Subject: Cleaning robot for our solar hire fleet

Hello,

We rent cleaning equipment to solar farm and flat-roof crews. Hand brushing is slow, and people shouldn't walk on the glass. Please design a radio-controlled, tracked robot that washes panels with a rotating brush and water. We want 200 a year at about €8,000 each. Hirers are rough with equipment and seldom read instructions.

It should sweep at least 800 m² an hour, turns aside, for four hours per charge. Our chargers suit 25.2 V lithium packs. Panels tilt up to 15°, with gaps of up to 30 mm and steps of up to 10 mm between them. Nothing hard may touch the glass. Caked dirt can push back on the brush with 60 N. The robot must stop by itself at the array's edge and when it loses the radio signal.

Water comes through our trailing hose, 11 mm outside, at 3 to 6 bar. Please use no more than 7 litres a minute at full pressure. The hose drags with up to 30 N from any direction, and the robot mustn't drive over it when it turns.

Two people lift it onto the array, so keep it under 40 kg, with a grip on each side good for 250 N. Ready to work, it must fit a van bay 1,150 mm long, 1,300 mm wide and 400 mm high. It works wet, in air from 5 to 45 °C, and needs IP65.

A small sheet-metal and machining shop will build it. Two fitters assemble everything by hand, and there is about €30,000 for tooling, so big moulds are out. Our depot must be able to change a worn brush or a damaged front end without sending the robot back.

Regards,
Fleet manager

The designer's answer:

**What the slope, the hose and the brush ask for**

I start with the forces. I aim for 35 kg, which is 343 N. On 15° the slope pulls back with 343 × sin 15° = 89 N. The brush adds 60 N and the hose 30 N, so the drive must find 179 N, or 90 N a side. Turning on the spot scrubs the running gear sideways, and I add that below.

The sweep rate sets brush and speed together. Tufts over 1,050 mm at 15.4 m/min cover 1.05 × 15.4 × 60 = 970 m² an hour. That leaves room above 800 for overlap.

**Standing on glass with gaps in it**

Four wheels would be cheaper than two belts. But at the 40 kg limit each wheel carries 98 N on a short line, and a 100 mm wheel dips 50 − √(50² − 15²) = 2.3 mm into a 30 mm gap and lands on a frame edge. A belt bridges it. Each side gets a drive wheel and an idler 400 mm apart, with four rollers between. The closest two supports are 60 mm apart, so a gap crossed straight on never takes more than one per side. The belt is a bought T10, 1,040 mm long (2 × 400 + 24 teeth × 10) and 70 mm wide, with a centre rib to guide it and a bonded rubber tread.

The track centres are 532 mm apart. With a friction of 1, turning needs 343 × 0.4 / 4 = 34 N m, or 64 N per track. Added to 90 N, that is 154 N at the belt's 38.2 mm pitch radius: 5.9 N m. A 60 W gearmotor with 50:1 gives 6 N m rated and 10 peak at 64 rpm, which is the 15.4 m/min I want. Its power-off brake must hold the robot on the slope, which takes (89 + 30) / 2 × 0.0382 = 2.3 N m a side, to be checked with its maker.

The simplest drive puts the wheel on the gearhead's own 10 mm shaft. Peak belt pull is 10 / 0.0382 = 262 N. With one side's weight across it, that makes about 310 N, acting 72 mm from the gearhead's face: 22 N m, or some 225 MPa in that shaft, reversing every turn. So the wheel gets its own 20 mm stainless shaft in two 6804 bearings, 27 mm between centres, in a milled housing. The outer one carries 310 × 61.5 / 27 = 710 N, and the gearhead gives only torque. A lip seal sits outside both bearings.

There are twelve toothed wheels per robot, 2,400 a year. At €8,000 I can't mill them from aluminium, and this is where the tooling money should go. They are moulded in glass-filled PBT, which doesn't swell in water as nylon does. The moulding is cored mainly from one side, and the lathe then trues the bearing seats and tooth tips. The tread takes another mould.

**One brush, hung loose in front**

A second brush at the rear would wash twice. A head with its brush weighs about 8 kg, though, so two would bring the robot to 43 kg. I keep one, in front, so the tracks follow on washed glass.

The head must follow steps. A powered lift costs a motor and still needs compliance. Instead the head hangs on two 12 mm pins, and its own weight presses the bristles down. An adjustable stop lets the brush sink 147 × (sin 27° − sin 22°) = 12 mm into its bristles. A hook on the same stop limits the lift to 20°, about 50 mm at the brush. The stop moves the brush 11 mm up or down, and at its lowest the 60 mm core stays 12 mm off the glass.

At the tips 60 N needs 60 × 0.065 = 3.9 N m. A 150 W, 10:1 gearmotor gives 4.3 N m rated and 8.5 peak at 300 rpm. It is 56 mm across and the core's bore is 50, so it can't go inside. In line with the brush it would make the head 1,150 − 27 + 158 = 1,281 mm wide before any coupling. It therefore lies behind the beam and drives by a 1:1 toothed belt under a 27 mm guard. It sits under a cover with a small fan, because it works hard at low travel speed.

The plastic core outgrows the aluminium beam by about 4 mm in 30 K. One brush stub is pinned fast. The other has a slot that lets the brush float 5 mm either way.

**Keeping the hose out from under the tracks**

A hose fixed to the rear wall gets run over at the first turn on the spot. I put a swivel on the lid, with an arm whose tip is 630 mm from the axis, so the hose leaves outside both tracks in every direction. At the tip, 30 N makes 19 N m. Two 6805 bearings 32 mm apart take it as 590 N each, so the bought rotary union carries only water. A folded channel under the 2 mm lid spreads the moment.

Water leaves the swivel's base by a 10 mm tube to four flood nozzles ahead of the brush. Each passes 1 L/min at 3 bar.

**A body this shop can build**

The box is folded and welded from 2 mm 5052 sheet, with a well for the motors. An 8 mm laser-cut plate on each side carries the axles. Rails, cross bar and head beam are stock 20 × 40 slotted profile. A welded frame would need jigs and straightening. The profile is sawn and drilled, and its slots take handles, hinge lugs, stop and motor cover. Small blocks and plates are milled 6061, and shafts are turned from 303 stainless. At 200 a year none of them justifies a casting.

A 25.2 V, 32 Ah pack lies ahead of the track motors. The main button and the radio link both hold a contactor; lose either and all drives stop and the brakes close. The leads to the brush and the front sensors leave the box through glands. The brush lead ends in a sealed socket on the cross bar and continues as a loop past the hinge.

Two ultrasonic sensors look down 88 mm ahead of the idlers, near the tracks' outer edges. At 0.26 m/s that gives 0.34 s to stop. Two more look through the floor at the rear.

The fitters weld and coat the tub, bolt on plates, rails and drives, then wheels and belts. The cross bar, electrics and lid follow. The head is built on the bench and pinned on last. For service it comes off with two clipped pins, one plug and one tube. The arm comes off with one screw, once the hose tail is unscrewed.

**Check against the request**

- Sweep rate: met, 970 m² an hour in straight runs.
- Four hours: met at a nominal 25.2 V and on an estimated mean draw of 160 W, which is still to be measured. The brush stops at 5% charge to save the drive home, so a 25.6 Ah pack would wash for only 645 × 0.95 / 160 = 3.8 hours. The 32 Ah pack holds 806 Wh and washes for 806 × 0.95 / 160 = 4.8, a fifth more than asked, to allow for a higher draw, cold and wear. Above a mean of 191 W even a new pack falls short.
- 25.2 V chargers: met if 25.2 V is nominal, as with seven cells charged to 29.4 V. If it is the full charge of six, they average some 21.6 V and wash for 32 × 21.6 × 0.95 / 160 = 4.1 hours, too close on an estimated draw, so the pack must grow. The buyer must say which.
- 15° tilt: torque met, 5.9 N m in turns against 6 rated and 10 peak, grip missed on paper and still to be tested. The head rests on its bristles with some 53 N, and 60 N of dirt, pushing 120 mm below the hinge, can add 60 × 120 / 136 = 53 N. The tracks then need a friction of 179 / (332 − 106) = 0.79 on wet glass, more than wet rubber can be trusted with. The stop must carry the head, at some cost in scrubbing, which leaves 179 / 332 = 0.54 at best for a tread chosen by pull tests, also with the brush up on a step, where the head leaves the stop and the need climbs back toward 0.79. How high to set the stop needs a washing trial: at its top the bristles sink only 12 − 11 = 1 mm, so they miss the glass beyond a 10 mm step down. A safety line, kept taut from upslope and hooked to a swivel of its own, must catch the robot if it slides, and stay clear of the tracks and the hose arm in every turn.
- Gaps: met for support. Steps: met for clearance, as the lowest plate edge is 16 mm up. The rollers are rigid, so a step can put a whole side's 343 / 2 = 172 N on one of them. That stays open: the panels' permitted local load must cover it, or the rollers need springs.
- Nothing hard on the glass: met on flat glass, with 12 mm under the core at the lowest setting. On a 10 mm step it is to be tested: the stop alone leaves 2 mm there, and nothing while the robot tips over the edge, so the bristles must lift the head. Rubber rings stand 5 mm proud round the core's ends, and 3 mm rubber edging lies under the end plates and belt guard beside them, so that rubber touches first.
- Brush push of 60 N: met, 3.9 of 4.3 N m rated, with 8.5 at peak for belt losses and bristle drag.
- Edge stop: to be tested going forward, also that it ignores a 30 mm gap. Missed for backing through a turn and for turning on the spot, when the rear corners swing out: the rear sensors sit inboard of the tracks and guard only straight backing. They must move out past the tracks' rear outer corners, by a lead worked out from the stopping distance, yet stay inside the hose arm's sweep.
- Loss of radio: to be tested.
- Water: met, 4 × √2 = 5.7 L/min at 6 bar. At the lowest brush setting neighbouring sheets barely overlap.
- Hose: the arm's tip passes some 60 mm outside the tracks all round, but ends about 30 mm short of the head's front corners, where the hose can lie on the head. If it snags there, the arm must grow by some 30 mm, which the van bay allows. Turning with a slack hose and the 30 N pull are to be tested.
- Mass: 35 kg estimated, 5 kg of it the pack, met if the first build confirms it. The drive then needs 5.9 of its 6 N m, and at 40 kg 6.5 of its 10 peak. Handles: 250 N each and the balance are to be tested.
- Size: met, about 1,025 × 1,150 × 325 mm with the arm straight back.
- IP65: to be tested. Temperature: the brush's float is enough; the rest is to be tested.
- Depot repair: met, as the whole head comes off with its pins. Changing only the brush also means drawing its pressed bearings and driving out two cross pins.
- Rough hirers: open. Knocks and drops are to be tested, and a picture label must show the safety line hooked on.
- Volume, tooling and price: not costed. Quotes for the moulds against €30,000, and for parts and labour against €8,000, are due before release. Stock profile, folded sheet and moulds kept to wheels and tread serve all three.

The model that follows has neither the safety line with its swivel and label nor the moved rear sensors yet. Both hold up its release, and so do the buyer's answer on the chargers, the panels' permitted local load and the trials of the stop's setting and the tread.

design.py (build123d, millimetres) builds the pieces and their assembly, and ends with product, the parts list, where each made piece names the folder of its shop programs. Its other words: bodies: what moves as one, the first standing still; joins: how the copies of a body hold; joints: a tree, each at 0 in the pose drawn; stops: copies that meet at the end of a range; couples: gears, screws, belts and cables; followers: pushed along until they touch; rolls: how it runs on the floor; cables: drawn only; order: each copy with the way it comes from, and how far; show: about six seconds of the product at work; along: threaded on before the wire is fixed; yearly: how many are made in a year; spec: the ratings, loads, sizes and flows of such a product; drives: what moves each axis; tools: tool points with their payload. Part 1 of 4:

FILE: design.py
"""Tracked solar panel cleaning robot. The brush is at the front (-x); the left side is -y."""
from collections import namedtuple
from math import cos, degrees, pi, radians, sin, sqrt, tan

from build123d import *
from build123d.topology import SkipClean


# Fasteners
PITCH = {3: 0.5, 4: 0.7, 5: 0.8, 6: 1, 8: 1.25, 10: 1.5}
CLEAR = {3: 3.4, 4: 4.5, 5: 5.5, 6: 6.6, 10: 10.5}
CLINCH_HOLE = {3: 4.2, 4: 5.4}
G14, G14_PITCH, G18, G18_PITCH = 13.157, 1.337, 9.728, 0.907  # ISO 228 G1/4 and G1/8
BEARINGS = {6001: (12, 17.1, 28, 8), 6201: (12, 18.4, 32, 10), 6804: (20, 23.8, 32, 7), 6805: (25, 28.8, 37, 7), 6900: (10, 13.8, 22, 6)}  # sealed (2RS): bore, inner ring, outside, width
LEAD_IN, TIGHT, SLIP = 0.5, 0.01, 0.01  # chamfer; interference of a bearing seat, k5 or N7; play of a journal, g6

# Box
SHEET, BEND_R = 2, 2
LID_L, LID_HALF, LID_TOP, SKIRT, CORNER_GAP = 600, 200, 194, 35, 0.6
TUB_FRONT, TUB_REAR, TUB_HALF, FLOOR, RIM = 5, 594, 196, 57, 188
TUB_IN = TUB_HALF - SHEET
SUMP_Z, SUMP_HALF, SUMP_SLOPE = 20, 61, 60  # well under the gearmotors
GASKET_T, GASKET_W = 6, 16
STIFFENER_X, STIFFENER_HALF, STIFFENER_H = (22, 550), 56, 14
LID_AXIS, LID_OPEN = (-4, 157.5), 100
LID_HINGE_Y, LID_HINGE_SPAN, LID_HINGE_Z = 121, 26, (147, 171)
LATCH_Y, LATCH_AXIS, LATCH_OPEN = 150, (606.5, 128), 110
BAIL_PIN, BAIL_BAR = (2.5, -7), (-2.5, 42)  # from the lever's axis; the bail pulls 1.8 mm past centre and draws the lid 7 mm
BAIL_WIRE, BAIL_HALF, LATCH_POST_HALF, LEVER_T, LEVER_BACK, LEVER_HEEL = 2.5, 9, 5, 1.5, 4.5, 4
LATCH_SPAN, LATCH_SCREW_Z, KEEPER_SCREW_Z = 16, 110, 181
BUTTON_AT, BUTTON_D, BUTTON_L = (-45, 127), 19, 32
ANTENNA_AT = (60, 100)
SENSOR_D, SENSOR_L = 12, 42
FRONT_SENSOR, SENSOR_SCREW_Y, SENSOR_PLATE_T = (7, 294), (275, 289), 3  # behind the cross bar's ends, ahead of each track's outer edge
REAR_SENSOR = (574, 175)  # in the floor; the robot backs only along its own trail
GLAND_Z, GLAND_X, GLAND_D, SENSOR_GLAND_X, SENSOR_GLAND_D = 82, 32, 16, 57, 12
RATING_PLATE, RATING_AT = (75, 42, 0.5), (546, 127)
BEACON_X, BEACON_D, BEACON_PCD, BEACON_LEAD_D, LENS_THREAD = 500, 75, 50, 8, 64
BEACON_GASKET_T, BEACON_GAP = 1.5, 1.2  # free and squeezed

# Frame of 20 x 40 profile, slot 6
PROFILE_W, PROFILE_H, CORE_D, ROW = 20, 40, 4.2, 10
SLOT = [(3.1, 0), (3.1, 1.8), (5.5, 1.8), (5.5, 3.4), (2.8, 6.1)]  # half width, depth
SLOT_FLOOR, COUNTERBORE_D, BOLT_SLEEVE = SLOT[-1][1], 9, (5.3, 8, 7)  # through bolts bear on the profile's core, not on its lips
DOWEL_D, DOWEL_L, DOWEL_SUNK = 4, 12, 7  # one locates each hinge lug
FRAME_Z, BAR_FACE, BAR_HALF, BAR_SCREW_Y = 120, -25, 300, 78
BAR_BACK = BAR_FACE + PROFILE_W
RAIL_END, RAIL_SCREW_X = 460, (32, 439)
BAR_SPACER_W = 30
HANDLE_X, HANDLE_SPAN = 254, 132
PLATE_T, PLATE_FRONT, PLATE_LOW, PLATE_STEP = 8, 10, 16, 92
PLATE_Y = TUB_HALF + PLATE_T
RAIL_Y = PLATE_Y + PROFILE_W / 2
PLATE_BOLT_X, PLATE_BOLT_Z = (150, 295, 415), 72

# Tracks: timing belt T10 (DIN 7721), 1040 long
Tooth = namedtuple("Tooth", "pitch cord back belt groove")  # cord: pitch line over the wheel; belt, groove: width, width at the tip, height
T10 = Tooth(10, 0.925, 2, (5.3, 3.5, 2.5), (6.6, 4.2, 2.6))
HTD5 = Tooth(5, 0.57, 1.5, (3, 1.6, 2), (3.4, 1.8, 2.1))
WHEEL_TEETH, ROLLER_TEETH = 24, 14
WHEEL_R, ROLLER_R = (n * T10.pitch / (2 * pi) - T10.cord for n in (WHEEL_TEETH, ROLLER_TEETH))
IDLER_X, WHEELBASE, ROLLER_OFFSETS = 95, 400, (-105, -45, 45, 105)
DRIVE_X = IDLER_X + WHEELBASE
ROLLER_X = [IDLER_X + WHEELBASE / 2 + offset for offset in ROLLER_OFFSETS]
TRACK_Y, TRACK_W, TREAD_BASE = 266, 70, 2
BLOCKS, BLOCK_H, BLOCK_TOP, BLOCK_FOOT, BLOCK_GAP = 42, 3.5, 10, 14, 12
WHEEL_Z = WHEEL_R + T10.back + TREAD_BASE + BLOCK_H
ROLLER_Z = WHEEL_Z - WHEEL_R + ROLLER_R
RIB_W, RIB_H, GROOVE_W, GROOVE_H = 6, 3, 7, 3.3  # guide rib and its groove
WHEEL_W, WHEEL_FACE, DRAFT, CORE_DRAFT, TOOTH_STOCK = 66, 2.5, 0.6, 0.8, 0.5
SPOKES, SPOKE_T, RIM_IN_R, IDLER_HUB_R, DRIVE_HUB_R = 6, 2, 32, 18.2, 10.6
WINDOWS, WINDOW_R, WINDOW_L, WINDOW_W = 12, 25, 9, 4.5
ROLLER_BORE_R, BEARING_SUNK, BEARING_LIP, SEAT_TIGHT = 15.2, 1, 1.5, 0.08  # glass-filled PBT doesn't swell, and 40 K opens a seat by 0.05
SHOULDER_R, SHOULDER_RIB_T = 13.2, 1.6  # ribs behind the 6201
WHEEL_IN = TRACK_Y - WHEEL_W / 2 - PLATE_Y  # wheel faces, from the track plate
WHEEL_OUT = WHEEL_IN + WHEEL_W
AXLE_AF, AXLE_HEX, AXLE_STUD, AXLE_SHANK, AXLE_SHOULDER = 17, 26, 23, 11.6, 16
AXLE_WASHER = (10.5, 25, 4)  # DIN 7349; it spreads the axle's moment on the plate
AXLE_SEAT = AXLE_WASHER[2]
AXLE_END = WHEEL_OUT - BEARING_SUNK - 0.1
AXLE_STOP = WHEEL_IN - 0.5  # the inner bearing floats
IDLER_TRAVEL = (-3, 8)
TENSIONER_X, TENSIONER, TENSIONER_SPAN, TENSIONER_JACK_L = 125, (14, 36, 18), 22, 40

# Track drive, 60 mm gearhead with four M5 on a 70 circle
GEARHEAD, GEARHEAD_OFFSET, GEARHEAD_BOLTS, GEARHEAD_SHAFT = 60, 10, 49.5, 10
GEARHEAD_PILOT, GEARHEAD_PILOT_L = 27, 5
HOUSING_D, HOUSING_FLANGE, HOUSING_T, HOUSING_END = 42, 64, 6, 40
SPINDLE_BEARINGS, SPINDLE_COLLAR = (-3, 24), 23  # two 6804, shut in by the housing's shoulder and a circlip
CIRCLIP_T, CIRCLIP_W, CIRCLIP_GROOVE_D, CIRCLIP_GROOVE_W = 1.2, 3.2, 33.7, 1.3  # DIN 472 32 x 1.2
CIRCLIP_Z = SPINDLE_BEARINGS[1] + BEARINGS[6804][3]
SEAL_D, SEAL_W = 20, 7  # DIN 3760 20 x 32 x 7, on the wet side of the bearings
O_RING_D, O_RING_CORD, O_GROOVE_W, O_GROOVE_H = 30, 3, 4, 2  # between housing and tub, squeezed 27%, and 10% with the thickest plate and coat
SHAFT_START, SHAFT_STEP, SHAFT_SOCKET = -4, 42, 22
SHAFT_D, SHAFT_AF, HUB_PLAY, HUB_FLOAT = 16, 14, 0.05, 0.2  # a hexagon drives the wheel; its washer bears on the shaft
HUB_RECESS, HUB_RECESS_R, HOUSING_ROOM_R = WHEEL_FACE, 9.3, HOUSING_D / 2 + 2
SHAFT_END = WHEEL_OUT - HUB_RECESS + HUB_FLOAT
MOTOR_KEY_W, MOTOR_KEYWAY, MOTOR_KEYWAY_L, KEYWAY_RELIEF_D = 4, 6.8, 16, 5  # DIN 6885 4 x 4

# Head. Along its arm, sizes count forward from the hinge; across it, upward.
HINGE_X, HEAD_TILT, HEAD_DOWN, HEAD_UP = -90, 22, 5, 20
BEAM_BACK, BEAM_HALF, BRUSH_AT, MOTOR_AT = 45, 550, 147, 12
BEAM_AT, BEAM_FRONT = BEAM_BACK + PROFILE_W / 2, BEAM_BACK + PROFILE_W
LUG_Y, LUG_T, LUG_GAP, FOOT_W, FOOT_T, FOOT_SPAN = 263, 12, 0.5, 60, 9, 40
HEAD_LUG_Y = LUG_Y + LUG_T + LUG_GAP
PIN_D, PIN_HOLE, PIN_L, PIN_HEAD, PIN_CROSS, CLIP_WIRE = 12, 12.2, 35, (22, 3), 28.6, 2.5
STOP_HALF, STOP_SCREW_Y, STOP_L, STOP_LOW, STOP_UNDER, STOP_FLOOR, STOP_LIP = 45, 29, 48, -50, -22, -16.5, -13
STOP_WALL, STOP_GUSSET, STOP_CORNER = 6, 30, 4.5
CLAMP_X, CLAMP_Y, CLAMP_TRAVEL, CLAMP_SLOT = -22, 15, 6, 6.4  # the brush is set 11 mm up or down, and its core stays 12 mm off the glass
SLIDER_BACK, SLIDER_FRONT, SLIDER_LOW, JACK_Y, JACK_Z, JACK_L = -12, -59, -56, 33, -45, 25
SHOE, SHOE_T, SHOE_BEVEL = 60, 6, 4
SHOE_TIP, SHOE_LOW = SHOE - BEAM_BACK, SHOE - PROFILE_H / 2
HOOK_HALF, HOOK_DROP, HOOK_FLOOR, HOOK_TOP = 20, 8, -50, -43  # a lip under the shoe and a hook on the slider; they engage 3.8 mm or more at every setting
SLIDER_FACE = HINGE_X - BAR_FACE + SHOE_TIP * cos(radians(HEAD_TILT + HEAD_DOWN)) + (SHOE_LOW + HOOK_DROP) * sin(radians(HEAD_TILT + HEAD_DOWN))
HOOK_FACE = HINGE_X - BAR_FACE + (SHOE_TIP - SHOE_T) / cos(radians(HEAD_TILT - HEAD_UP)) - HOOK_TOP * tan(radians(HEAD_TILT - HEAD_UP))
END_R, RETAINER_R = 25, 17.5
END_FLARE = degrees((END_R - PROFILE_H / 2) / (BRUSH_AT - BEAM_BACK))
END_T, GUARD_R, GUARD_H, GUARD_WALL, GUARD_SPAN, GUARD_BOSS, GUARD_SUNK = 10, 28, 27, 2, 75, 13, 10
GUARD_AT = (BRUSH_AT + MOTOR_AT) / 2
CORNER_L, CORNER_T, CORNER_W, CORNER_SCREW = 45, 5, 18, 36
BRUSH_R, CORE_R, CORE_BORE, CORE_HALF = 64.8, 30, 50, 536
TUFT_ROWS, TUFT_RINGS, TUFT_PITCH, TUFT_T, TUFT_SPREAD = 54, 117, 9, 7.5, 42
PLUG_FLANGE, PLUG_L, STUB_D, CROSS_PIN_Y, CROSS_PIN_D = 4, 40, 15, 530, 5
CROSS_PIN_GRIP, CROSS_PIN_GROOVES, CROSS_PIN_GROOVE_R = 0.08, 3, (0.2, 0.6)  # ISO 8745; its crests stand 0.25 proud before it is driven
STUB_COLLAR, STUB_COLLAR_T, STUB_SHOULDER, IDLE_STUB_END = 25, 3, 16, 17
BRUSH_FLOAT = 5  # either way on the idle stub; the plastic core outgrows the beam by 4 mm in 30 K
TYRE_T, TYRE_W, EDGING_T = 5, 7, 3  # rubber that meets the glass before the core, the end plates and the belt guard; the tyres leave the cross pins free
PULLEY_TEETH, PULLEY_W, PULLEY_BORE, PULLEY_GAP, BRUSH_BELT_W = 24, 19.5, 12, 4.2, 15  # HTD 5M; a spanner reaches the motor's bolts in the gap
PULLEY_Z = END_T + PULLEY_GAP + PULLEY_W / 2
PULLEY_KEY_W, PULLEY_KEY_L, PULLEY_KEY_SUNK, PULLEY_KEYWAY = 4, 14, 2.5, 7.8  # DIN 6885 4 x 4
PULLEY_KEY_FLOOR = PULLEY_BORE / 2 - PULLEY_KEY_SUNK
MOTOR_L, MOTOR_D, MOTOR_PILOT, MOTOR_PCD, MOTOR_SLIDE = 158, 56, 26, 40, 3
COVER_Y, COVER_TOP, COVER_BACK, COVER_LOW, COVER_SCREW_Y = (-535, -370), 32.5, 19, -16, (-520, -390)
FAN_WALL_LOW, FAN_HOLE, FAN_SPAN = -27, 46, 40
SOCKET_AT, SOCKET_D, SOCKET_PLATE_W, SOCKET_PLATE_T, COUPLING_D = (-44, -221), 17, 28, 3, 16
SOCKET_LEAD_H, SOCKET_SLEEVE_L, SOCKET_TURN = 16, 26, -24

# Spray bar
STRIP_T, STRAP_R, STRAP_W, STRAP_Y, STRAP_TOP, STRAP_RISE = 4, 6, 30, 215, 38, 3
STRAP_DROP_X, STRAP_FOOT, STRAP_SCREW_X, TIE_AT, TIE_L = -292, 38, -320, 56, 450
SPRAY_X, SPRAY_Z, SPRAY_W, SPRAY_H, SPRAY_HALF, SPRAY_CORNER, SPRAY_NOTCH = -316, 88, 40, 20, 414, 6, STRAP_W + 2
NOZZLE_Y, TUBE_D, TUBE_BORE, TUBE_H, TUBE_STOP, TEE_LEAN = (135, 400), 10, 6.5, 24, 6, 35
NOZZLE_DIP = 15  # the sheets leave forward: 600 wide on the glass at working depth, and 290 with the stop at its lowest

# Swivel, from the top of its base
SWIVEL_X, BASE, BASE_H, BASE_HALF, BASE_FOOT, BASE_SCREWS, PORT_Z = 57, 60, 38, 50, 5, (40, 82), 19
POST_THREAD, POST_PITCH, POST_STUD, POST_HEX, POST_COLLAR, POST_TOP = 16, 1.5, 18.5, (30, 3), (28, 4), 43.1
POST_WATERWAY, BASE_WATERWAY = 8, 11
SLEEVE_D, SLEEVE_Z, SLEEVE_WAIST, SLEEVE_MOUTH, UPPER_BEARING = 52, (3.5, 58), 31, (46, 3), 36
DRAIN_D = 4  # over the arm, level with the upper bearing's top
UNION_SCREW_Z, UNION_SLOT = 52, (3, 5, 6.5)  # the screw's tip lies free in a slot and only turns the union
UNION_D, UNION_Z, INLET_Z = 35, (49, 88), 76
ARM, ARM_WALL, ARM_L, ARM_ROOT, ARM_Z, ARM_RISE, ARM_YAW = 20, 1.4, 595, 23.5, 29.5, 5, 2
ARM_SEAT, ARM_SLOT_X, ARM_SLOT, ARM_SCREW_X = 20.7, 305, (90, 13.5), 25
ARM_STUB, ARM_STUB_L = 17, 41
HOSE_D, GUIDE_PLUG, GUIDE_NOSE = 11, 15, 16
HOSE_STOP = (HOSE_D, 16, 12)  # crimped on the hose behind the guide, so that the arm takes the pull

# Inside the tub
TRAY_X, TRAY_HALF, TRAY_H, TRAY_Z = (70, 428), 133, 15, FLOOR + SHEET
TRAY_STUDS = [(x, y) for x in (82, 412) for y in (-112, 112)]
BATTERY_X, BATTERY, BATTERY_STRAP_W, BATTERY_STUD = 310, (160, 256, 90), 40, 102
PAD_T, PAD_L, BATTERY_STRAP_H = 3, 150, BATTERY[2] + 2  # the pad is squeezed a third
DUCT, DUCT_WALL, DUCT_AT = (170, 40, 25), 1.2, (325, 158)
CLIP_X, CLIP_DROP = (200, 300, 390), 5
BOARD_X, BOARD, BOARD_HOLES, BOARD_T, STANDOFF_L = 135, (100, 160), (90, 150), 1.6, 10
CONTACTOR_AT, FUSE_AT, EAR_SPAN, RECEIVER_AT = (122, 108), (190, 108), 46, (175, -108)
SOCKETS = {  # places on the board
    "power": (-2, 68), "brush motor": (42, -48), "left motor": (42, -4), "right motor": (42, 40),
    "left brake": (-43, -30), "right brake": (-43, 30), "receiver": (-4, -73), "beacon": (-43, 0),
    "button": (16, -73), "contactor": (-24, 73), "front left": (-43, -61), "rear left": (-43, -47), "front right": (-43, 61), "rear right": (-43, 47)}

SIDES = (-1, 1)
LOW, HIGH = (Align.CENTER, Align.CENTER, Align.MIN), (Align.CENTER, Align.CENTER, Align.MAX)
X, Y, Z = Vector(1, 0, 0), Vector(0, 1, 0), Vector(0, 0, 1)
Bore = namedtuple("Bore", "at along d depth thread thread_depth pitch", defaults=(0, 0, 0))


# ---------------------------------------------------------------- sketches and holes

def grid(width, height, centre=(0, 0)):
    return [(centre[0] + i * width / 2, centre[1] + j * height / 2) for i in SIDES for j in SIDES]


def polar(radius, angle):
    return radius * cos(radians(angle)), radius * sin(radians(angle))


def outline(points, radius=0):
    with BuildSketch() as sketch:
        Polygon(*[tuple(p)[:2] for p in points], align=None)
        if radius:
            fillet(sketch.vertices(), radius)
    return sketch.sketch


def half_section(*points):
    """(radius, z) corners of a round piece."""
    return Plane.XZ * outline(points)


def beside(points, distance, closed=False):
    """The line that runs at a distance to the left of a line of corners."""
    line = [Vector(p) for p in points]
    lefts = [Z.cross(b - a).normalized() for a, b in zip(line, line[1:] + line[:1] if closed else line[1:])]
    pairs = zip([lefts[-1], *lefts], lefts) if closed else zip([lefts[0], *lefts], [*lefts, lefts[-1]])
    return [p + (m + n) * (distance / (1 + m.dot(n))) for p, (m, n) in zip(line, pairs)]


def bent(points, thick=SHEET, radius=BEND_R):
    """Section of bent sheet: the corners follow one face, and the metal lies to their left."""
    near, far = [Vector(p) for p in points], beside(points, thick)
    with BuildSketch() as sketch:
        Polygon(*[(p.X, p.Y) for p in near + far[::-1]], align=None)
        for a, b, c, opposite in zip(near, near[1:], near[2:], far[1:]):
            outer, inner = (b, opposite) if (b - a).cross(c - b).Z > 0 else (opposite, b)
            fillet(sketch.vertices().sort_by_distance(outer)[0], radius + thick)
            fillet(sketch.vertices().sort_by_distance(inner)[0], radius)
    return sketch.sketch


def hexagon(across):
    return outline([polar(across / sqrt(3), 60 * k) for k in range(6)])


def tapped(at, along, size, depth, through=False, pitch=None):
    """A tapped hole; a blind one is drilled three pitches deeper."""
    pitch = pitch or PITCH[size]
    return Bore(at, along, round((size - pitch) * 20) / 20, depth if through else depth + 3 * pitch, size, depth, pitch)


def cut(bores):
    """Cuts holes in the piece that is being built; each starts a little outside its face."""
    tools = []
    for bore in bores:
        start = Plane(Vector(bore.at) - Vector(bore.along) * LEAD_IN, z_dir=bore.along)
        tools.append(Solid.make_cylinder(bore.d / 2, bore.depth + LEAD_IN, start))
        if bore.thread:
            tools.append(Solid.make_cylinder(bore.thread / 2, bore.thread_depth + LEAD_IN, start))
    add(tools, mode=Mode.SUBTRACT)


def rod(start, along, d, length, mode=Mode.ADD):
    add(Solid.make_cylinder(d / 2, length, Plane(start, z_dir=along)), mode=mode)


def block(x, y, z, mode=Mode.ADD):
    """A box between two values on each axis."""
    with Locations((sum(x) / 2, sum(y) / 2, sum(z) / 2)):
        Box(abs(x[1] - x[0]), abs(y[1] - y[0]), abs(z[1] - z[0]), mode=mode)


# ---------------------------------------------------------------- box

def tub_line():
    run = (FLOOR - SUMP_Z) / tan(radians(SUMP_SLOPE))
    a, b = DRIVE_X - SUMP_HALF, DRIVE_X + SUMP_HALF
    return [(TUB_FRONT, RIM), (TUB_FRONT, FLOOR), (a, FLOOR), (a + run, SUMP_Z), (b - run, SUMP_Z), (b, FLOOR), (TUB_REAR, FLOOR), (TUB_REAR, RIM)]


HINGE_SCREW_Y = [s * LID_HINGE_Y + k * LID_HINGE_SPAN / 2 for s in SIDES for k in SIDES]
LATCH_SCREW_Y = [s * LATCH_Y + k * LATCH_SPAN / 2 for s in SIDES for k in SIDES]
RAIL_SCREWS = [(x, FRAME_Z + k * ROW) for x in RAIL_SCREW_X for k in SIDES]
PLATE_BOLTS = [(x, PLATE_BOLT_Z) for x in PLATE_BOLT_X]
GEARHEAD_SCREWS = grid(GEARHEAD_BOLTS, GEARHEAD_BOLTS, (DRIVE_X, WHEEL_Z + GEARHEAD_OFFSET))
REAR_SENSORS = [(REAR_SENSOR[0], s * REAR_SENSOR[1]) for s in SIDES]
SWIVEL_SCREWS = grid(*BASE_SCREWS, (SWIVEL_X, 0))
BEACON_SCREWS = [polar(BEACON_PCD / 2, 120 * k) for k in range(3)]


def make_tub_shell():
    """Front wall, floor, motor well and rear wall in one strip."""
    with BuildPart() as part:
        extrude(Plane.XZ * bent(tub_line()), TUB_IN, both=True)
        cut([Bore((TUB_FRONT, y, z), X, CLEAR[5], SHEET) for y, z in grid(2 * BAR_SCREW_Y, 2 * ROW, (0, FRAME_Z))])
        cut([Bore((TUB_FRONT, y, LID_HINGE_Z[0]), X, CLINCH_HOLE[4], SHEET) for y in HINGE_SCREW_Y])
        cut([Bore((TUB_REAR, y, LATCH_SCREW_Z), -X, CLINCH_HOLE[3], SHEET) for y in LATCH_SCREW_Y])
        cut([Bore((TUB_REAR, *BUTTON_AT), -X, BUTTON_D + 0.3, SHEET), Bore((TUB_REAR, *ANTENNA_AT), -X, SENSOR_D + 0.3, SHEET)])
        cut([Bore((*at, FLOOR), Z, SENSOR_D + 0.3, SHEET) for at in REAR_SENSORS])
        cut([Bore((*at, FLOOR), Z, 4, SHEET) for at in TRAY_STUDS])
    return part.part


def make_tub_side():
    with BuildPart() as part:
        with BuildSketch() as side:
            Polygon(*tub_line(), align=None)
            for k, corner in enumerate(tub_line()[1:-1]):
                fillet(side.vertices().sort_by_distance(corner)[0], BEND_R if k in (1, 4) else BEND_R + SHEET)
            with Locations(*RAIL_SCREWS, *PLATE_BOLTS, *GEARHEAD_SCREWS):
                Circle(CLEAR[5] / 2, mode=Mode.SUBTRACT)
            with Locations((DRIVE_X, WHEEL_Z)):
                Circle(GEARHEAD_PILOT / 2 + 0.25, mode=Mode.SUBTRACT)
            for x, d in ((GLAND_X, GLAND_D), (SENSOR_GLAND_X, SENSOR_GLAND_D)):
                with Locations((x, GLAND_Z)):
                    Circle(d / 2 + 0.15, mode=Mode.SUBTRACT)
        extrude(amount=SHEET)
    return part.part


def lid_top_holes(top, depth):
    return [*(Bore((*at, top), -Z, CLEAR[5], depth) for at in SWIVEL_SCREWS), Bore((BEACON_X, 0, top), -Z, BEACON_LEAD_D, depth),
            *(Bore((BEACON_X + x, y, top), -Z, CLEAR[4], depth) for x, y in BEACON_SCREWS)]


def make_lid():
    """z = 0 is its top. The corner reliefs lie outside the gasket line."""
    turn = BEND_R + SHEET
    with BuildPart() as part:
        extrude(Plane.XZ * bent([(LID_L, -SKIRT), (LID_L, 0), (0, 0), (0, -SKIRT)]), LID_HALF - turn, both=True)
        extrude(Plane.YZ.offset(LID_L / 2) * bent([(LID_HALF, -SKIRT), (LID_HALF, 0), (-LID_HALF, 0), (-LID_HALF, -SKIRT)]), LID_L / 2 - turn, both=True)
        for s in SIDES:
            block((0, LID_L), (s * LID_HALF, s * (LID_HALF - SHEET)), (-SKIRT, -turn))
        for x in (0, LID_L - SHEET):
            block((x, x + SHEET), (SHEET + CORNER_GAP - LID_HALF, LID_HALF - SHEET - CORNER_GAP), (-SKIRT, -turn))
        cut(lid_top_holes(0, SHEET))
        cut([Bore((0, y, LID_HINGE_Z[1] - LID_TOP), X, CLINCH_HOLE[4], SHEET) for y in HINGE_SCREW_Y])
        cut([Bore((LID_L, y, KEEPER_SCREW_Z - LID_TOP), -X, CLINCH_HOLE[3], SHEET) for y in LATCH_SCREW_Y])
    return part.part


def make_lid_stiffener():
    """Channel that takes the hose arm's moment into the lid"""
    half, low = STIFFENER_HALF, -STIFFENER_H
    with BuildPart() as part:
        extrude(Plane.YZ.offset(STIFFENER_X[0]) * bent([(half, low), (half, 0), (-half, 0), (-half, low)]), STIFFENER_X[1] - STIFFENER_X[0], dir=X)
        cut(lid_top_holes(0, SHEET))
    return part.part


GASKET_EDGES = [(LID_L - 2 * inset, 2 * (LID_HALF - inset), radius) for inset, radius in ((SHEET + 1, 2), (SHEET + 1 + GASKET_W, 4))]


def make_lid_gasket():
    """Closed-cell foam, squeezed a third by the tub's rim"""
    with BuildPart() as part:
        with BuildSketch():
            RectangleRounded(*GASKET_EDGES[0])
            RectangleRounded(*GASKET_EDGES[1], mode=Mode.SUBTRACT)
        extrude(amount=GASKET_T)
    return part.part


# ---------------------------------------------------------------- frame

def profile_corners():
    """Outside and middle void of the 20 x 40 profile."""
    w, h = PROFILE_W / 2, PROFILE_H / 2
    slot = [(-a, d) for a, d in SLOT] + SLOT[::-1]
    half = [(w, -h), *((w - d, row + a) for row in (-ROW, ROW) for a, d in slot), (w, h), *((-a, h - d) for a, d in slot)]
    (_, lip), (wide, _), (floor, deep) = SLOT[1], SLOT[2], SLOT[4]
    web = ROW - wide - lip
    void = [(floor, -deep), (floor + deep - web, -web), (w - lip, -web), (w - lip, web), (floor + deep - web, web), (floor, deep)]
    return half + [(-x, -y) for x, y in half], void + [(-x, -y) for x, y in void]


def profile():
    outside, void = profile_corners()
    with BuildSketch() as sketch:
        Polygon(*outside, align=None)
        Polygon(*void, align=None, mode=Mode.SUBTRACT)
        with Locations((0, -ROW), (0, ROW)):
            Circle(CORE_D / 2, mode=Mode.SUBTRACT)
    return sketch.sketch


def cross_holes(places):
    """Counterbored from the -x face down to the slot's floor."""
    return [Bore((-PROFILE_W / 2, k * ROW, z), X, d, depth) for d, depth in ((CLEAR[5], PROFILE_W), (COUNTERBORE_D, SLOT_FLOOR)) for z in places for k in SIDES]


def end_threads(z, along):
    return [tapped((0, k * ROW, z), along, 5, 18) for k in SIDES]


def dowel_holes(face, spread):
    return [Bore((face * PROFILE_W / 2, 0, s * spread), X * -face, DOWEL_D + 0.1, SLOT[1][1]) for s in SIDES]


SIDE_RAIL_HOLES, SIDE_RAIL_THREADS = cross_holes(RAIL_SCREW_X), end_threads(BAR_BACK, Z)
CROSS_BAR_HOLES = cross_holes([s * y for y in (BAR_SCREW_Y, RAIL_Y) for s in SIDES]) + dowel_holes(-1, LUG_Y)
HEAD_BEAM_HOLES = end_threads(-BEAM_HALF, Z) + end_threads(BEAM_HALF, -Z) + dowel_holes(1, HEAD_LUG_Y)


def make_side_rail():
    with BuildPart() as part:
        extrude(Plane.XY.offset(BAR_BACK) * profile(), RAIL_END - BAR_BACK)
        cut(SIDE_RAIL_HOLES + SIDE_RAIL_THREADS)
    return part.part


def make_cross_bar():
    with BuildPart() as part:
        extrude(Plane.XY.offset(-BAR_HALF) * profile(), 2 * BAR_HALF)
        cut(CROSS_BAR_HOLES)
    return part.part


def make_head_beam():
    with BuildPart() as part:
        extrude(Plane.XY.offset(-BEAM_HALF) * profile(), 2 * BEAM_HALF)
        cut(HEAD_BEAM_HOLES)
    return part.part


BAR_SPACER_T = TUB_FRONT - BAR_BACK
BAR_SPACER_HOLES = [Bore((BAR_SPACER_T / 2, 0, k * ROW), -X, CLEAR[5], BAR_SPACER_T) for k in SIDES]


def make_bar_spacer():
    with BuildPart() as part:
        Box(BAR_SPACER_T, BAR_SPACER_W, PROFILE_H)
        cut(BAR_SPACER_HOLES)
    return part.part


TENSIONER_SCREWS = [(TENSIONER_X, WHEEL_Z + k * TENSIONER_SPAN / 2) for k in SIDES]
TRACK_PLATE_HOLES = [*(Bore((*at, PLATE_T), -Z, CLEAR[5], PLATE_T) for at in RAIL_SCREWS + PLATE_BOLTS + GEARHEAD_SCREWS),
                     *(tapped((*at, PLATE_T), -Z, 5, PLATE_T, through=True) for at in TENSIONER_SCREWS)]


def make_track_plate():
    """Carries one side's axles; left and right are alike."""
    top, rear = FRAME_Z + PROFILE_H / 2, DRIVE_X + SUMP_HALF
    run = (FLOOR - PLATE_LOW) / tan(radians(SUMP_SLOPE))
    with BuildPart() as part:
        with BuildSketch():
            add(outline([(PLATE_FRONT, top), (PLATE_FRONT, FLOOR), (IDLER_X - 25, PLATE_LOW), (rear - run, PLATE_LOW), (rear, FLOOR),
                         (rear, PLATE_STEP), (RAIL_END, PLATE_STEP), (RAIL_END, top)], 5))
            with Locations(*[(x, ROLLER_Z) for x in ROLLER_X]):
                Circle(CLEAR[10] / 2, mode=Mode.SUBTRACT)
            with Locations((IDLER_X + sum(IDLER_TRAVEL) / 2, WHEEL_Z)):
                SlotCenterToCenter(IDLER_TRAVEL[1] - IDLER_TRAVEL[0], CLEAR[10], mode=Mode.SUBTRACT)
            with Locations((DRIVE_X, WHEEL_Z)):
                Circle(HOUSING_D / 2 + 0.2, mode=Mode.SUBTRACT)
            with Locations(((GLAND_X + SENSOR_GLAND_X) / 2, GLAND_Z)):
                SlotCenterToCenter(SENSOR_GLAND_X - GLAND_X, GLAND_D + 10, mode=Mode.SUBTRACT)
        extrude(amount=PLATE_T)
        cut(TRACK_PLATE_HOLES)
    return part.part


SENSOR_SCREWS = [(BAR_FACE + PROFILE_W / 2 - FRONT_SENSOR[0], y - FRONT_SENSOR[1]) for y in SENSOR_SCREW_Y]


def make_sensor_plate():
    """Under the end of the cross bar; the origin is the sensor's axis, and the left one lies the other way up"""
    front, inner, rim = BAR_FACE - FRONT_SENSOR[0], SENSOR_SCREWS[0][1] - 7, SENSOR_D / 2 + 3.5
    with BuildPart() as part:
        with BuildSketch():
            add(outline([(front, inner), (rim, inner), (rim, rim), (front, rim)], 4))
            Circle(SENSOR_D / 2 + 0.15, mode=Mode.SUBTRACT)
            with Locations(*SENSOR_SCREWS):
                Circle(CLEAR[5] / 2, mode=Mode.SUBTRACT)
        extrude(amount=SENSOR_PLATE_T)
    return part.part


# ---------------------------------------------------------------- running gear; z points outward from the track plate

def wheel_corners(tooth, count, stock=0):
    """stock: what is left on the tips for the lathe."""
    radius = count * tooth.pitch / (2 * pi) - tooth.cord
    mouth, floor, depth = tooth.groove
    foot, rim = Vector(radius - depth, floor / 2), Vector(sqrt(radius ** 2 - mouth ** 2 / 4), mouth / 2)
    rim += (rim - foot) * (stock / (rim.X - foot.X))
    groove = [Vector(rim.X, -rim.Y), Vector(foot.X, -foot.Y), foot, rim]
    return [p.rotate(Axis.Z, 360 * k / count - 90) for k in range(count) for p in groove]


def on_loop(run, radius, centres):
    """Point and outward way at a length along a belt; it starts under the first wheel and runs toward the second."""
    half = centres + pi * radius
    back, run = divmod(run % (2 * half), half)
    out = Vector(polar(1, degrees(max(run - centres, 0) / radius) - 90))
    point = Vector(min(run, centres), 0) + out * radius
    return (Vector(centres, 0) - point, -out) if back else (point, out)


def loop(radius, centres):
    with BuildSketch() as sketch:
        with Locations((centres / 2, 0)):
            SlotCenterToCenter(centres, 2 * radius)
    return sketch.sketch


def belt_section(tooth, count, centres):
    radius = count * tooth.pitch / (2 * pi)
    foot, tip, height = tooth.belt
    corners = []
    for k in range(round(2 * centres / tooth.pitch) + count):
        point, out = on_loop(k * tooth.pitch, radius, centres)
        corners += [point + Z.cross(out) * (w / 2) - out * (tooth.cord + h) for w, h in ((-foot, 0), (-tip, height), (tip, height), (foot, 0))]
    with BuildSketch() as sketch:
        add(loop(radius - tooth.cord + tooth.back, centres))
        add(outline(corners), mode=Mode.SUBTRACT)
    return sketch.sketch


def toothed_body(count):
    """Solid T10 wheel as moulded, drafted both ways from its middle, with stock on its tips."""
    middle = wheel_corners(T10, count, TOOTH_STOCK)
    end = beside(middle, WHEEL_W / 2 * tan(radians(DRAFT)), closed=True)
    with BuildPart() as part:
        loft([Plane.XY.offset(z) * outline(corners) for z, corners in ((-WHEEL_W / 2, end), (0, middle), (WHEEL_W / 2, end))], ruled=True)
    return part.part


def turned_rim(radius):
    """What the lathe takes off: the tips, to a true cylinder under the belt's cords, and the guide groove."""
    half, groove = WHEEL_W / 2, GROOVE_W / 2
    return half_section((radius, -half), (radius + 2, -half), (radius + 2, half), (radius, half), (radius, groove), (radius - GROOVE_H, groove), (radius - GROOVE_H, -groove), (radius, -groove))


OUTER_SEAT = WHEEL_W / 2 - BEARING_SUNK - BEARINGS[6900][3]
INNER_SEAT_R, OUTER_SEAT_R = ((BEARINGS[n][2] - SEAT_TIGHT) / 2 for n in (6201, 6900))
OUTER_SEAT_LINE = [(OUTER_SEAT_R, OUTER_SEAT), (OUTER_SEAT_R, WHEEL_W / 2 - LEAD_IN), (OUTER_SEAT_R + LEAD_IN, WHEEL_W / 2)]
INNER_SEAT_LINE = [(INNER_SEAT_R + LEAD_IN, -WHEEL_W / 2), (INNER_SEAT_R, LEAD_IN - WHEEL_W / 2), (INNER_SEAT_R, BEARINGS[6201][3] - WHEEL_W / 2)]


def bearing_bore(moulded):
    """Seats for a 6201 inside and a 6900 outside, with a ring-shaped core round the small one. Both are bored; their shoulders shut the wheel in"""
    half, small, (_, seat) = WHEEL_W / 2, OUTER_SEAT_R, INNER_SEAT_LINE[-1]
    face, lip = half - WHEEL_FACE, OUTER_SEAT - BEARING_LIP
    mouth = [(ROLLER_BORE_R + (half + seat) * tan(radians(CORE_DRAFT)), -half)] if moulded else INNER_SEAT_LINE
    return half_section((0, -half), *mouth, *[(ROLLER_BORE_R, seat)] * (not moulded),
                        (ROLLER_BORE_R - (face - seat) * tan(radians(CORE_DRAFT)), face), (small + 1.8, face), (small + 1.7, lip), (small - 1.5, lip),
                        (small - 1.5, OUTER_SEAT), *([(small - 0.4, OUTER_SEAT), (small - 0.3, half)] if moulded else OUTER_SEAT_LINE), (0, half))


def shoulder_ribs(moulded):
    """They back the 6201's outer ring and brace the small seat; the lathe faces their ends"""
    start, end = INNER_SEAT_LINE[-1][1] - TOOTH_STOCK * moulded, WHEEL_W / 2 - WHEEL_FACE
    lean = (end - INNER_SEAT_LINE[-1][1]) * tan(radians(DRAFT))
    sections = [(start, SHOULDER_R, SHOULDER_RIB_T / 2), (end, SHOULDER_R - 1.5 * lean, SHOULDER_RIB_T / 2 + lean)]
    with BuildPart() as rib:
        loft([Plane.XY.offset(z) * outline([(r, -half), (ROLLER_BORE_R + 0.5, -half), (ROLLER_BORE_R + 0.5, half), (r, half)]) for z, r, half in sections], ruled=True)
    return [rib.part.rotate(Axis.Z, 360 * k / SPOKES) for k in range(SPOKES)]


def pocket_section(hub, less):
    """The room between two spokes."""
    with BuildSketch() as sketch:
        Circle(RIM_IN_R - less)
        Circle(hub + less, mode=Mode.SUBTRACT)
        with Locations(((SPOKE_T / 2 + less) / sin(pi / SPOKES), 0)):
            Polygon((0, 0), polar(2 * RIM_IN_R, -180 / SPOKES), polar(2 * RIM_IN_R, 180 / SPOKES), align=None, mode=Mode.INTERSECT)
        fillet(sketch.vertices(), 1.5)
    return sketch.sketch


def wheel_pockets(hub):
    """Cored from the inner side, with two windows in the face for each pocket."""
    depth = WHEEL_W - WHEEL_FACE
    with BuildPart() as pocket:
        loft([Plane.XY.offset(-WHEEL_W / 2) * pocket_section(hub, 0), Plane.XY.offset(depth - WHEEL_W / 2) * pocket_section(hub, depth * tan(radians(DRAFT)))], ruled=True)
        with BuildSketch(Plane.XY.offset(WHEEL_W / 2)):
            with PolarLocations(WINDOW_R, 2, -180 / WINDOWS, 720 / WINDOWS):
                SlotOverall(WINDOW_L, WINDOW_W)
        extrude(amount=-WHEEL_FACE)
    return [pocket.part.rotate(Axis.Z, 360 * (k + 0.5) / SPOKES) for k in range(SPOKES)]


def make_road_roller(moulded=False):
    with BuildPart() as part:
        add(toothed_body(ROLLER_TEETH))
        revolve(bearing_bore(moulded), Axis.Z, mode=Mode.SUBTRACT)
        add(shoulder_ribs(moulded))
        if not moulded:
            revolve(turned_rim(ROLLER_R), Axis.Z, mode=Mode.SUBTRACT)
    return part.part


def make_idler_wheel(moulded=False):
    with BuildPart() as part:
        add(toothed_body(WHEEL_TEETH))
        revolve(bearing_bore(moulded), Axis.Z, mode=Mode.SUBTRACT)
        add(shoulder_ribs(moulded))
        add(wheel_pockets(IDLER_HUB_R), mode=Mode.SUBTRACT)
        if not moulded:
            revolve(turned_rim(WHEEL_R), Axis.Z, mode=Mode.SUBTRACT)
    return part.part


HUB_START, HUB_END = SHAFT_STEP - WHEEL_IN - WHEEL_W / 2, WHEEL_W / 2 - HUB_RECESS
HUB_WAIST = (HUB_START + HUB_END) / 2


def make_drive_wheel(moulded=False):
    """The hub is cored round and broached to a hexagon whose corners lie under the spokes; the housing reaches into the wheel"""
    half, core = WHEEL_W / 2, SHAFT_AF / 2 - 0.15
    with BuildPart() as part:
        add(toothed_body(WHEEL_TEETH))
        add(wheel_pockets(DRIVE_HUB_R), mode=Mode.SUBTRACT)
        revolve(half_section((0, -half), (HOUSING_ROOM_R + 0.2, -half), (HOUSING_ROOM_R, HUB_START), (SHAFT_D / 2 + 0.3, HUB_START), (core, HUB_START + 1.5), (core - 0.25, HUB_WAIST),
                             (core, HUB_END), (HUB_RECESS_R, HUB_END), (HUB_RECESS_R + 0.2, half), (0, half)), Axis.Z, mode=Mode.SUBTRACT)
        if not moulded:
            revolve(turned_rim(WHEEL_R), Axis.Z, mode=Mode.SUBTRACT)
            extrude(hexagon(SHAFT_AF), half, both=True, mode=Mode.SUBTRACT)
    return part.part


def make_track_belt():
    with BuildPart() as part:
        extrude(belt_section(T10, WHEEL_TEETH, WHEELBASE), TRACK_W / 2, both=True)
        with BuildSketch():
            add(loop(WHEEL_R + 1, WHEELBASE))
            add(loop(WHEEL_R - RIB_H, WHEELBASE), mode=Mode.SUBTRACT)
        extrude(amount=RIB_W / 2, both=True)
    return part.part


TREAD_IN = WHEEL_R + T10.back


def make_track_tread():
    """Endless rubber sleeve with two rows of blocks, bonded to the belt."""
    base = TREAD_IN + TREAD_BASE
    spots = [on_loop((2 * WHEELBASE + 2 * pi * base) * k / BLOCKS, base, WHEELBASE) for k in range(BLOCKS)]
    with BuildSketch() as blocks:
        for point, out in spots:
            add(outline([point + Z.cross(out) * (w / 2) + out * h for w, h in ((-BLOCK_FOOT, -1), (-BLOCK_TOP, BLOCK_H + 0.5), (BLOCK_TOP, BLOCK_H + 0.5), (BLOCK_FOOT, -1))]))
        add(loop(base + BLOCK_H, WHEELBASE), mode=Mode.INTERSECT)
    with BuildPart() as part:
        with BuildSketch():
            add(loop(base, WHEELBASE))
            add(loop(TREAD_IN, WHEELBASE), mode=Mode.SUBTRACT)
        extrude(amount=TRACK_W / 2, both=True)
        for s in SIDES:
            extrude(Plane.XY.offset(s * BLOCK_GAP / 2) * blocks.sketch, (TRACK_W - BLOCK_GAP) / 2, dir=Z * s)
    return part.part


def stepped(*steps):
    """Corners of a shaft from (diameter, from, to) steps, with a lead-in at both ends and on the edge of every real shoulder."""
    corners = []
    for k, (d, a, b) in enumerate(steps):
        rises, falls = k == 0 or steps[k - 1][0] < d - 1.5, k == len(steps) - 1 or steps[k + 1][0] < d - 1.5
        corners += [(d / 2 - LEAD_IN, a), (d / 2, a + LEAD_IN)] if rises else [(d / 2, a)]
        corners += [(d / 2, b - LEAD_IN), (d / 2 - LEAD_IN, b)] if falls else [(d / 2, b)]
    return corners


def shaft_section(corners):
    return half_section((0, corners[0][1]), *corners, (0, corners[-1][1]))


AXLE_STUD_LINE = stepped((10, -AXLE_STUD, AXLE_SEAT), (AXLE_AF, AXLE_SEAT, AXLE_HEX))[:3]
AXLE_STEP = WHEEL_IN + WHEEL_W / 2 + OUTER_SEAT
INNER_JOURNAL, OUTER_JOURNAL = (BEARINGS[n][0] - SLIP for n in (6201, 6900))
AXLE_LINE = [*stepped((AXLE_SHOULDER, AXLE_HEX - 1, AXLE_STOP), (INNER_JOURNAL, AXLE_STOP, WHEEL_IN + 12))[2:-2], (INNER_JOURNAL / 2, WHEEL_IN + 11),
             (AXLE_SHANK / 2, WHEEL_IN + 12), (AXLE_SHANK / 2, AXLE_STEP), (OUTER_JOURNAL / 2, AXLE_STEP), *stepped((OUTER_JOURNAL, AXLE_STEP, AXLE_END))[2:]]
AXLE_HOLE = tapped((0, 0, AXLE_END), -Z, 6, 13)


def make_axle():
    """For idlers and rollers; from hexagon bar, with an M10 stud"""
    with BuildPart() as part:
        extrude(Plane.XY.offset(AXLE_SEAT) * hexagon(AXLE_AF), AXLE_HEX - AXLE_SEAT)
        revolve(shaft_section(AXLE_STUD_LINE), Axis.Z)
        revolve(shaft_section([(AXLE_SHOULDER / 2, AXLE_HEX), *AXLE_LINE]), Axis.Z)
        cut([AXLE_HOLE])
    return part.part


TENSIONER_HOLES = [*(Bore((0, k * TENSIONER_SPAN / 2, TENSIONER[2]), -Z, CLEAR[5], TENSIONER[2]) for k in SIDES),
                   tapped((TENSIONER[0] / 2, 0, TENSIONER[2] / 2), -X, 6, TENSIONER[0], through=True)]


def make_tension_block():
    """Its jack screw pushes the idler's axle forward"""
    with BuildPart() as part:
        Box(*TENSIONER, align=LOW)
        cut(TENSIONER_HOLES)
    return part.part


HOUSING_START, HOUSING_BORE = 0.2 - PLATE_T, BEARINGS[6804][2]  # bore H7
HOUSING_HOLES = [Bore((*at, HOUSING_T), -Z, CLEAR[5], HOUSING_T) for at in grid(GEARHEAD_BOLTS, GEARHEAD_BOLTS, (0, GEARHEAD_OFFSET))]


def make_bearing_housing():
    """The small bore takes the gearhead's pilot, and its step is the inner bearing's shoulder."""
    with BuildPart() as part:
        with BuildSketch():
            with Locations((0, GEARHEAD_OFFSET)):
                RectangleRounded(HOUSING_FLANGE, HOUSING_FLANGE, 6)
        extrude(amount=HOUSING_T)
        rod((0, 0, HOUSING_START), Z, HOUSING_D, HOUSING_END - HOUSING_START)
        cut([Bore((0, 0, HOUSING_END), -Z, HOUSING_BORE, HOUSING_END - SPINDLE_BEARINGS[0]), Bore((0, 0, HOUSING_START), Z, GEARHEAD_PILOT, PLATE_T), *HOUSING_HOLES])
        ends = part.faces().sort_by(Axis.Z)
        chamfer(ends[0].edges() + ends[-1].edges(), LEAD_IN)
        rod((0, 0, CIRCLIP_Z), Z, CIRCLIP_GROOVE_D, CIRCLIP_GROOVE_W, Mode.SUBTRACT)
        with BuildSketch(Plane.XY.offset(HOUSING_START)):
            Circle(O_RING_D / 2 + O_GROOVE_W)
            Circle(O_RING_D / 2, mode=Mode.SUBTRACT)
        extrude(amount=O_GROOVE_H, mode=Mode.SUBTRACT)
    return part.part


SPINDLE_SEAT, COLLAR_Z = BEARINGS[6804][0] + TIGHT, (SPINDLE_BEARINGS[0] + BEARINGS[6804][3], SPINDLE_BEARINGS[1])
INNER_SHAFT_LINE = [*stepped((SPINDLE_SEAT, SHAFT_START, COLLAR_Z[0]))[:2], (SPINDLE_SEAT / 2, COLLAR_Z[0]), (SPINDLE_COLLAR / 2, COLLAR_Z[0])]
OUTER_SHAFT_LINE = [(SPINDLE_COLLAR / 2, COLLAR_Z[1]), (SPINDLE_SEAT / 2, COLLAR_Z[1]), *stepped((SPINDLE_SEAT, COLLAR_Z[1], SHAFT_STEP), (SHAFT_D, SHAFT_STEP, SHAFT_END))[2:]]
DRIVE_SHAFT_HOLES = [tapped((0, 0, SHAFT_END), -Z, 6, 13), Bore((0, 0, SHAFT_START), Z, GEARHEAD_SHAFT, SHAFT_SOCKET),
                     Bore((SPINDLE_COLLAR / 2, 0, SHAFT_START + MOTOR_KEYWAY_L + 1), -X, KEYWAY_RELIEF_D, (SPINDLE_COLLAR - GEARHEAD_SHAFT) / 2 + 1)]


def keyway(width, length, floor, z):
    """Floor of a keyway on the +x side of a shaft."""
    with BuildSketch() as sketch:
        SlotOverall(length + 0.2, width)
    return Plane((floor, 0, z), x_dir=Z, z_dir=X) * sketch.sketch


def make_drive_shaft():
    """Keyed to the gearhead inside, where a cross hole lets the slotting tool run out; a hexagon outside"""
    with BuildPart() as part:
        revolve(shaft_section(INNER_SHAFT_LINE + OUTER_SHAFT_LINE), Axis.Z)
        with BuildSketch(Plane.XY.offset(SHAFT_STEP)):
            Circle(SHAFT_D)
            add(hexagon(SHAFT_AF - HUB_PLAY), mode=Mode.SUBTRACT)
        extrude(amount=SHAFT_END - SHAFT_STEP, mode=Mode.SUBTRACT)
        cut(DRIVE_SHAFT_HOLES)
        add(Solid.make_cone(GEARHEAD_SHAFT / 2 + 1, GEARHEAD_SHAFT / 2, 1, Plane.XY.offset(SHAFT_START)), mode=Mode.SUBTRACT)
        block((0, MOTOR_KEYWAY), (-MOTOR_KEY_W / 2, MOTOR_KEY_W / 2), (SHAFT_START, SHAFT_START + MOTOR_KEYWAY_L), Mode.SUBTRACT)
    return part.part


# ---------------------------------------------------------------- head hinge and depth stop

CHASSIS_REACH = BAR_FACE - HINGE_X


def foot_holes(reach):
    return [Bore((reach, y, z), -X, CLEAR[5], FOOT_T) for y, z in grid(FOOT_SPAN, 2 * ROW)]


def dowel_seat(reach):
    return Bore((reach, 0, 0), -X, DOWEL_D, DOWEL_SUNK + 1)


def lug(reach):
    """T-shaped lug round the hinge axis, with its foot toward +x."""
    root, half = reach - FOOT_T, PROFILE_H / 2
    with BuildPart() as part:
        block((0, root), (-LUG_T / 2, LUG_T / 2), (-half, half))
        rod((0, -LUG_T / 2, 0), Y, PROFILE_H, LUG_T)
        block((root, reach), (-FOOT_W / 2, FOOT_W / 2), (-half, half))
        cut([Bore((0, LUG_T / 2, 0), -Y, PIN_HOLE, LUG_T), *foot_holes(reach), dowel_seat(reach)])
        chamfer([e for e in part.edges().filter_by(GeomType.CIRCLE) if abs(e.radius - PIN_HOLE / 2) < 0.01], LEAD_IN)
    return part.part


def make_chassis_lug():
    return lug(CHASSIS_REACH)


def make_head_lug():
    return lug(BEAM_BACK)

PIN_LINE = stepped((PIN_D, -PIN_L, 0), (PIN_HEAD[0], 0, PIN_HEAD[1]))
PIN_HOLES = [Bore((0, PIN_D / 2, -PIN_CROSS), -Y, 3, PIN_D)]


def make_hinge_pin():
    with BuildPart() as part:
        revolve(shaft_section(PIN_LINE), Axis.Z)
        cut(PIN_HOLES)
    return part.part


STOP_HOLES = [Bore((0, y, z), -X, CLEAR[5], FOOT_T) for y, z in grid(2 * STOP_SCREW_Y, 2 * ROW)]


def stop_pocket():
    with BuildSketch() as sketch:
        with Locations(((STOP_WALL - STOP_L - FOOT_T) / 2, 0)):
            RectangleRounded(STOP_L - STOP_WALL - FOOT_T, 2 * (STOP_HALF - STOP_WALL), STOP_CORNER)
    return sketch.sketch


def make_stop_bracket():
    """The origin is the middle of the cross bar's face."""
    top = PROFILE_H / 2
    with BuildPart() as part:
        extrude(Plane.XZ * outline([(0, STOP_LOW), (0, top), (-FOOT_T, top), (-STOP_GUSSET, STOP_LIP), (-STOP_L, STOP_LIP), (-STOP_L, STOP_UNDER),
                                    (-FOOT_T, STOP_UNDER), (-FOOT_T, STOP_LOW)]), STOP_HALF, both=True)
        extrude(Plane.XY.offset(STOP_FLOOR) * stop_pocket(), PROFILE_H, mode=Mode.SUBTRACT)
        with BuildSketch(Plane.XY.offset(STOP_FLOOR)):
            with Locations((CLAMP_X, -CLAMP_Y), (CLAMP_X, CLAMP_Y)):
                SlotCenterToCenter(CLAMP_TRAVEL, CLAMP_SLOT)
        extrude(amount=STOP_UNDER - STOP_FLOOR, mode=Mode.SUBTRACT)
        cut(STOP_HOLES)
    return part.part


SLIDER_HOLES = [*(tapped((CLAMP_X, s * CLAMP_Y, STOP_UNDER), -Z, 5, 12) for s in SIDES),
                *(tapped((SLIDER_BACK, s * JACK_Y, JACK_Z), -X, 5, SLIDER_BACK - SLIDER_FACE, through=True) for s in SIDES)]


def make_stop_slider():
    """The shoe's lip meets its face when the brush is at depth, and its hook when the head is lifted."""
    with BuildPart() as part:
        block((SLIDER_FACE, SLIDER_BACK), (-STOP_HALF, STOP_HALF), (SLIDER_LOW, STOP_UNDER))
        extrude(Plane.XZ * outline([(SLIDER_FACE, SLIDER_LOW), (SLIDER_FACE, HOOK_FLOOR), (HOOK_FACE, HOOK_FLOOR), (HOOK_FACE, HOOK_TOP),
                                    (SLIDER_FRONT, HOOK_TOP), (SLIDER_FRONT, SLIDER_LOW)]), HOOK_HALF, both=True)
        cut(SLIDER_HOLES)
    return part.part


SHOE_HOLES = [Bore((0, SHOE_LOW + y, z), X, CLEAR[5], SHOE_T) for y, z in grid(2 * ROW, 2 * STOP_SCREW_Y)]


def make_stop_shoe():
    """The bevel clears the bracket at the lowest setting."""
    with BuildPart() as part:
        extrude(outline([(0, 0), (SHOE, 0), (SHOE, SHOE_T - SHOE_BEVEL), (SHOE - SHOE_BEVEL, SHOE_T), (SHOE_T, SHOE_T), (SHOE_T, SHOE), (0, SHOE)]), STOP_HALF, both=True)
        block((SHOE - SHOE_T, SHOE), (-HOOK_DROP, 0), (-HOOK_HALF, HOOK_HALF))
        cut(SHOE_HOLES)
    return part.part


# ---------------------------------------------------------------- brush head

def plate_holes(way):
    """Holes of both end plates; way is the sign of x toward the brush."""
    return [*(Bore((way * x, y, 0), Z, CLEAR[5], END_T) for x, y in ((BEAM_AT, -ROW), (BEAM_AT, ROW), (BEAM_FRONT + CORNER_SCREW, ROW))),
            *(tapped((way * BRUSH_AT + k * RETAINER_R, 0, 0), Z, 4, END_T, through=True) for k in SIDES)]  # two washers hold the bearing against its lip


BRUSH_SEAT_D, BRUSH_SEAT_W, BRUSH_SEAT_LIP = BEARINGS[6001][2] - TIGHT, BEARINGS[6001][3], 24


def brush_seat(x):
    cut([Bore((x, 0, 0), Z, BRUSH_SEAT_D, BRUSH_SEAT_W), Bore((x, 0, 0), Z, BRUSH_SEAT_LIP, END_T)])
    add(Solid.make_cone(BRUSH_SEAT_D / 2 + LEAD_IN, BRUSH_SEAT_D / 2, LEAD_IN, Plane((x, 0, 0))), mode=Mode.SUBTRACT)


def make_end_plate():
    with BuildPart() as part:
        with BuildSketch():
            with BuildLine():
                upper, lower = ((BRUSH_AT - x, k * y) for x, y in [polar(END_R, 90 - END_FLARE)] for k in (1, -1))
                Polyline(upper, (BEAM_BACK, PROFILE_H / 2), (BEAM_BACK, -PROFILE_H / 2), lower)
                ThreePointArc(lower, (BRUSH_AT + END_R, 0), upper)
            make_face()
        extrude(amount=END_T, dir=Z)
        brush_seat(BRUSH_AT)
        cut(plate_holes(1))
    return part.part


MOTOR_SCREWS = [polar(MOTOR_PCD / 2, 45 + 90 * k) for k in range(4)]
GUARD_SCREWS = [(k * GUARD_SPAN / 2 - GUARD_AT, 0) for k in SIDES]
DRIVE_PLATE_HOLES = plate_holes(-1) + [tapped((*at, 0), Z, 4, END_T, through=True) for at in GUARD_SCREWS]


def guard_outline(radius):
    return Pos(-BRUSH_AT, 0) * loop(radius, BRUSH_AT - MOTOR_AT)


def make_drive_plate():
    """The motor slides in slots to tension the belt."""
    with BuildPart() as part:
        extrude(guard_outline(GUARD_R), END_T)
        with BuildSketch():
            with Locations((-MOTOR_AT, 0)):
                SlotCenterToCenter(MOTOR_SLIDE, MOTOR_PILOT + 0.2)
                with Locations(*MOTOR_SCREWS):
                    SlotCenterToCenter(MOTOR_SLIDE, CLEAR[4])
        extrude(amount=END_T, mode=Mode.SUBTRACT)
        brush_seat(-BRUSH_AT)
        cut(DRIVE_PLATE_HOLES)
    return part.part


GUARD_HOLES = [Bore((*at, GUARD_H), -Z, d, depth) for d, depth in ((CLEAR[4], GUARD_H), (8, GUARD_SUNK)) for at in GUARD_SCREWS]


def make_belt_guard():
    with BuildPart() as part:
        extrude(guard_outline(GUARD_R), GUARD_H)
        chamfer(part.faces().sort_by(Axis.Z)[-1].edges(), LEAD_IN)
        with BuildSketch():
            add(guard_outline(GUARD_R - GUARD_WALL))
            with Locations(*GUARD_SCREWS):
                Circle(GUARD_BOSS / 2, mode=Mode.SUBTRACT)
        extrude(amount=GUARD_H - GUARD_WALL, mode=Mode.SUBTRACT)
        cut(GUARD_HOLES)
    return part.part


PLUG_END = CORE_HALF + PLUG_FLANGE - BEAM_HALF  # brush ends count from the inner face of the end plate
PLUG_START, CROSS_PIN_Z = PLUG_END - PLUG_L, CROSS_PIN_Y - BEAM_HALF
PLUG_LINE = stepped((CORE_BORE - 0.1, PLUG_START, PLUG_END - PLUG_FLANGE), (2 * CORE_R, PLUG_END - PLUG_FLANGE, PLUG_END))


def cross_pin_hole(across):
    return [Bore((across / 2, 0, CROSS_PIN_Z), -X, CROSS_PIN_D, across)]


def make_brush_plug():
    with BuildPart() as part:
        revolve(half_section((STUB_D / 2, PLUG_START), *PLUG_LINE, (STUB_D / 2 + LEAD_IN, PLUG_END), (STUB_D / 2, PLUG_END - LEAD_IN)), Axis.Z)
        cut(cross_pin_hole(CORE_BORE))
    return part.part


COLLAR_END, DRIVE_STUB_END, STUB_SEAT = PLUG_END + STUB_COLLAR_T, PULLEY_Z + PULLEY_W / 2, BEARINGS[6001][0] + TIGHT
IDLE_STUB_LINE = stepped((STUB_D - 0.05, PLUG_START, 0), (STUB_SEAT, 0, IDLE_STUB_END))
DRIVE_STUB_LINE = stepped((STUB_D - 0.05, PLUG_START, PLUG_END), (STUB_COLLAR, PLUG_END, COLLAR_END), (STUB_SHOULDER, COLLAR_END, 0), (STUB_SEAT, 0, DRIVE_STUB_END))
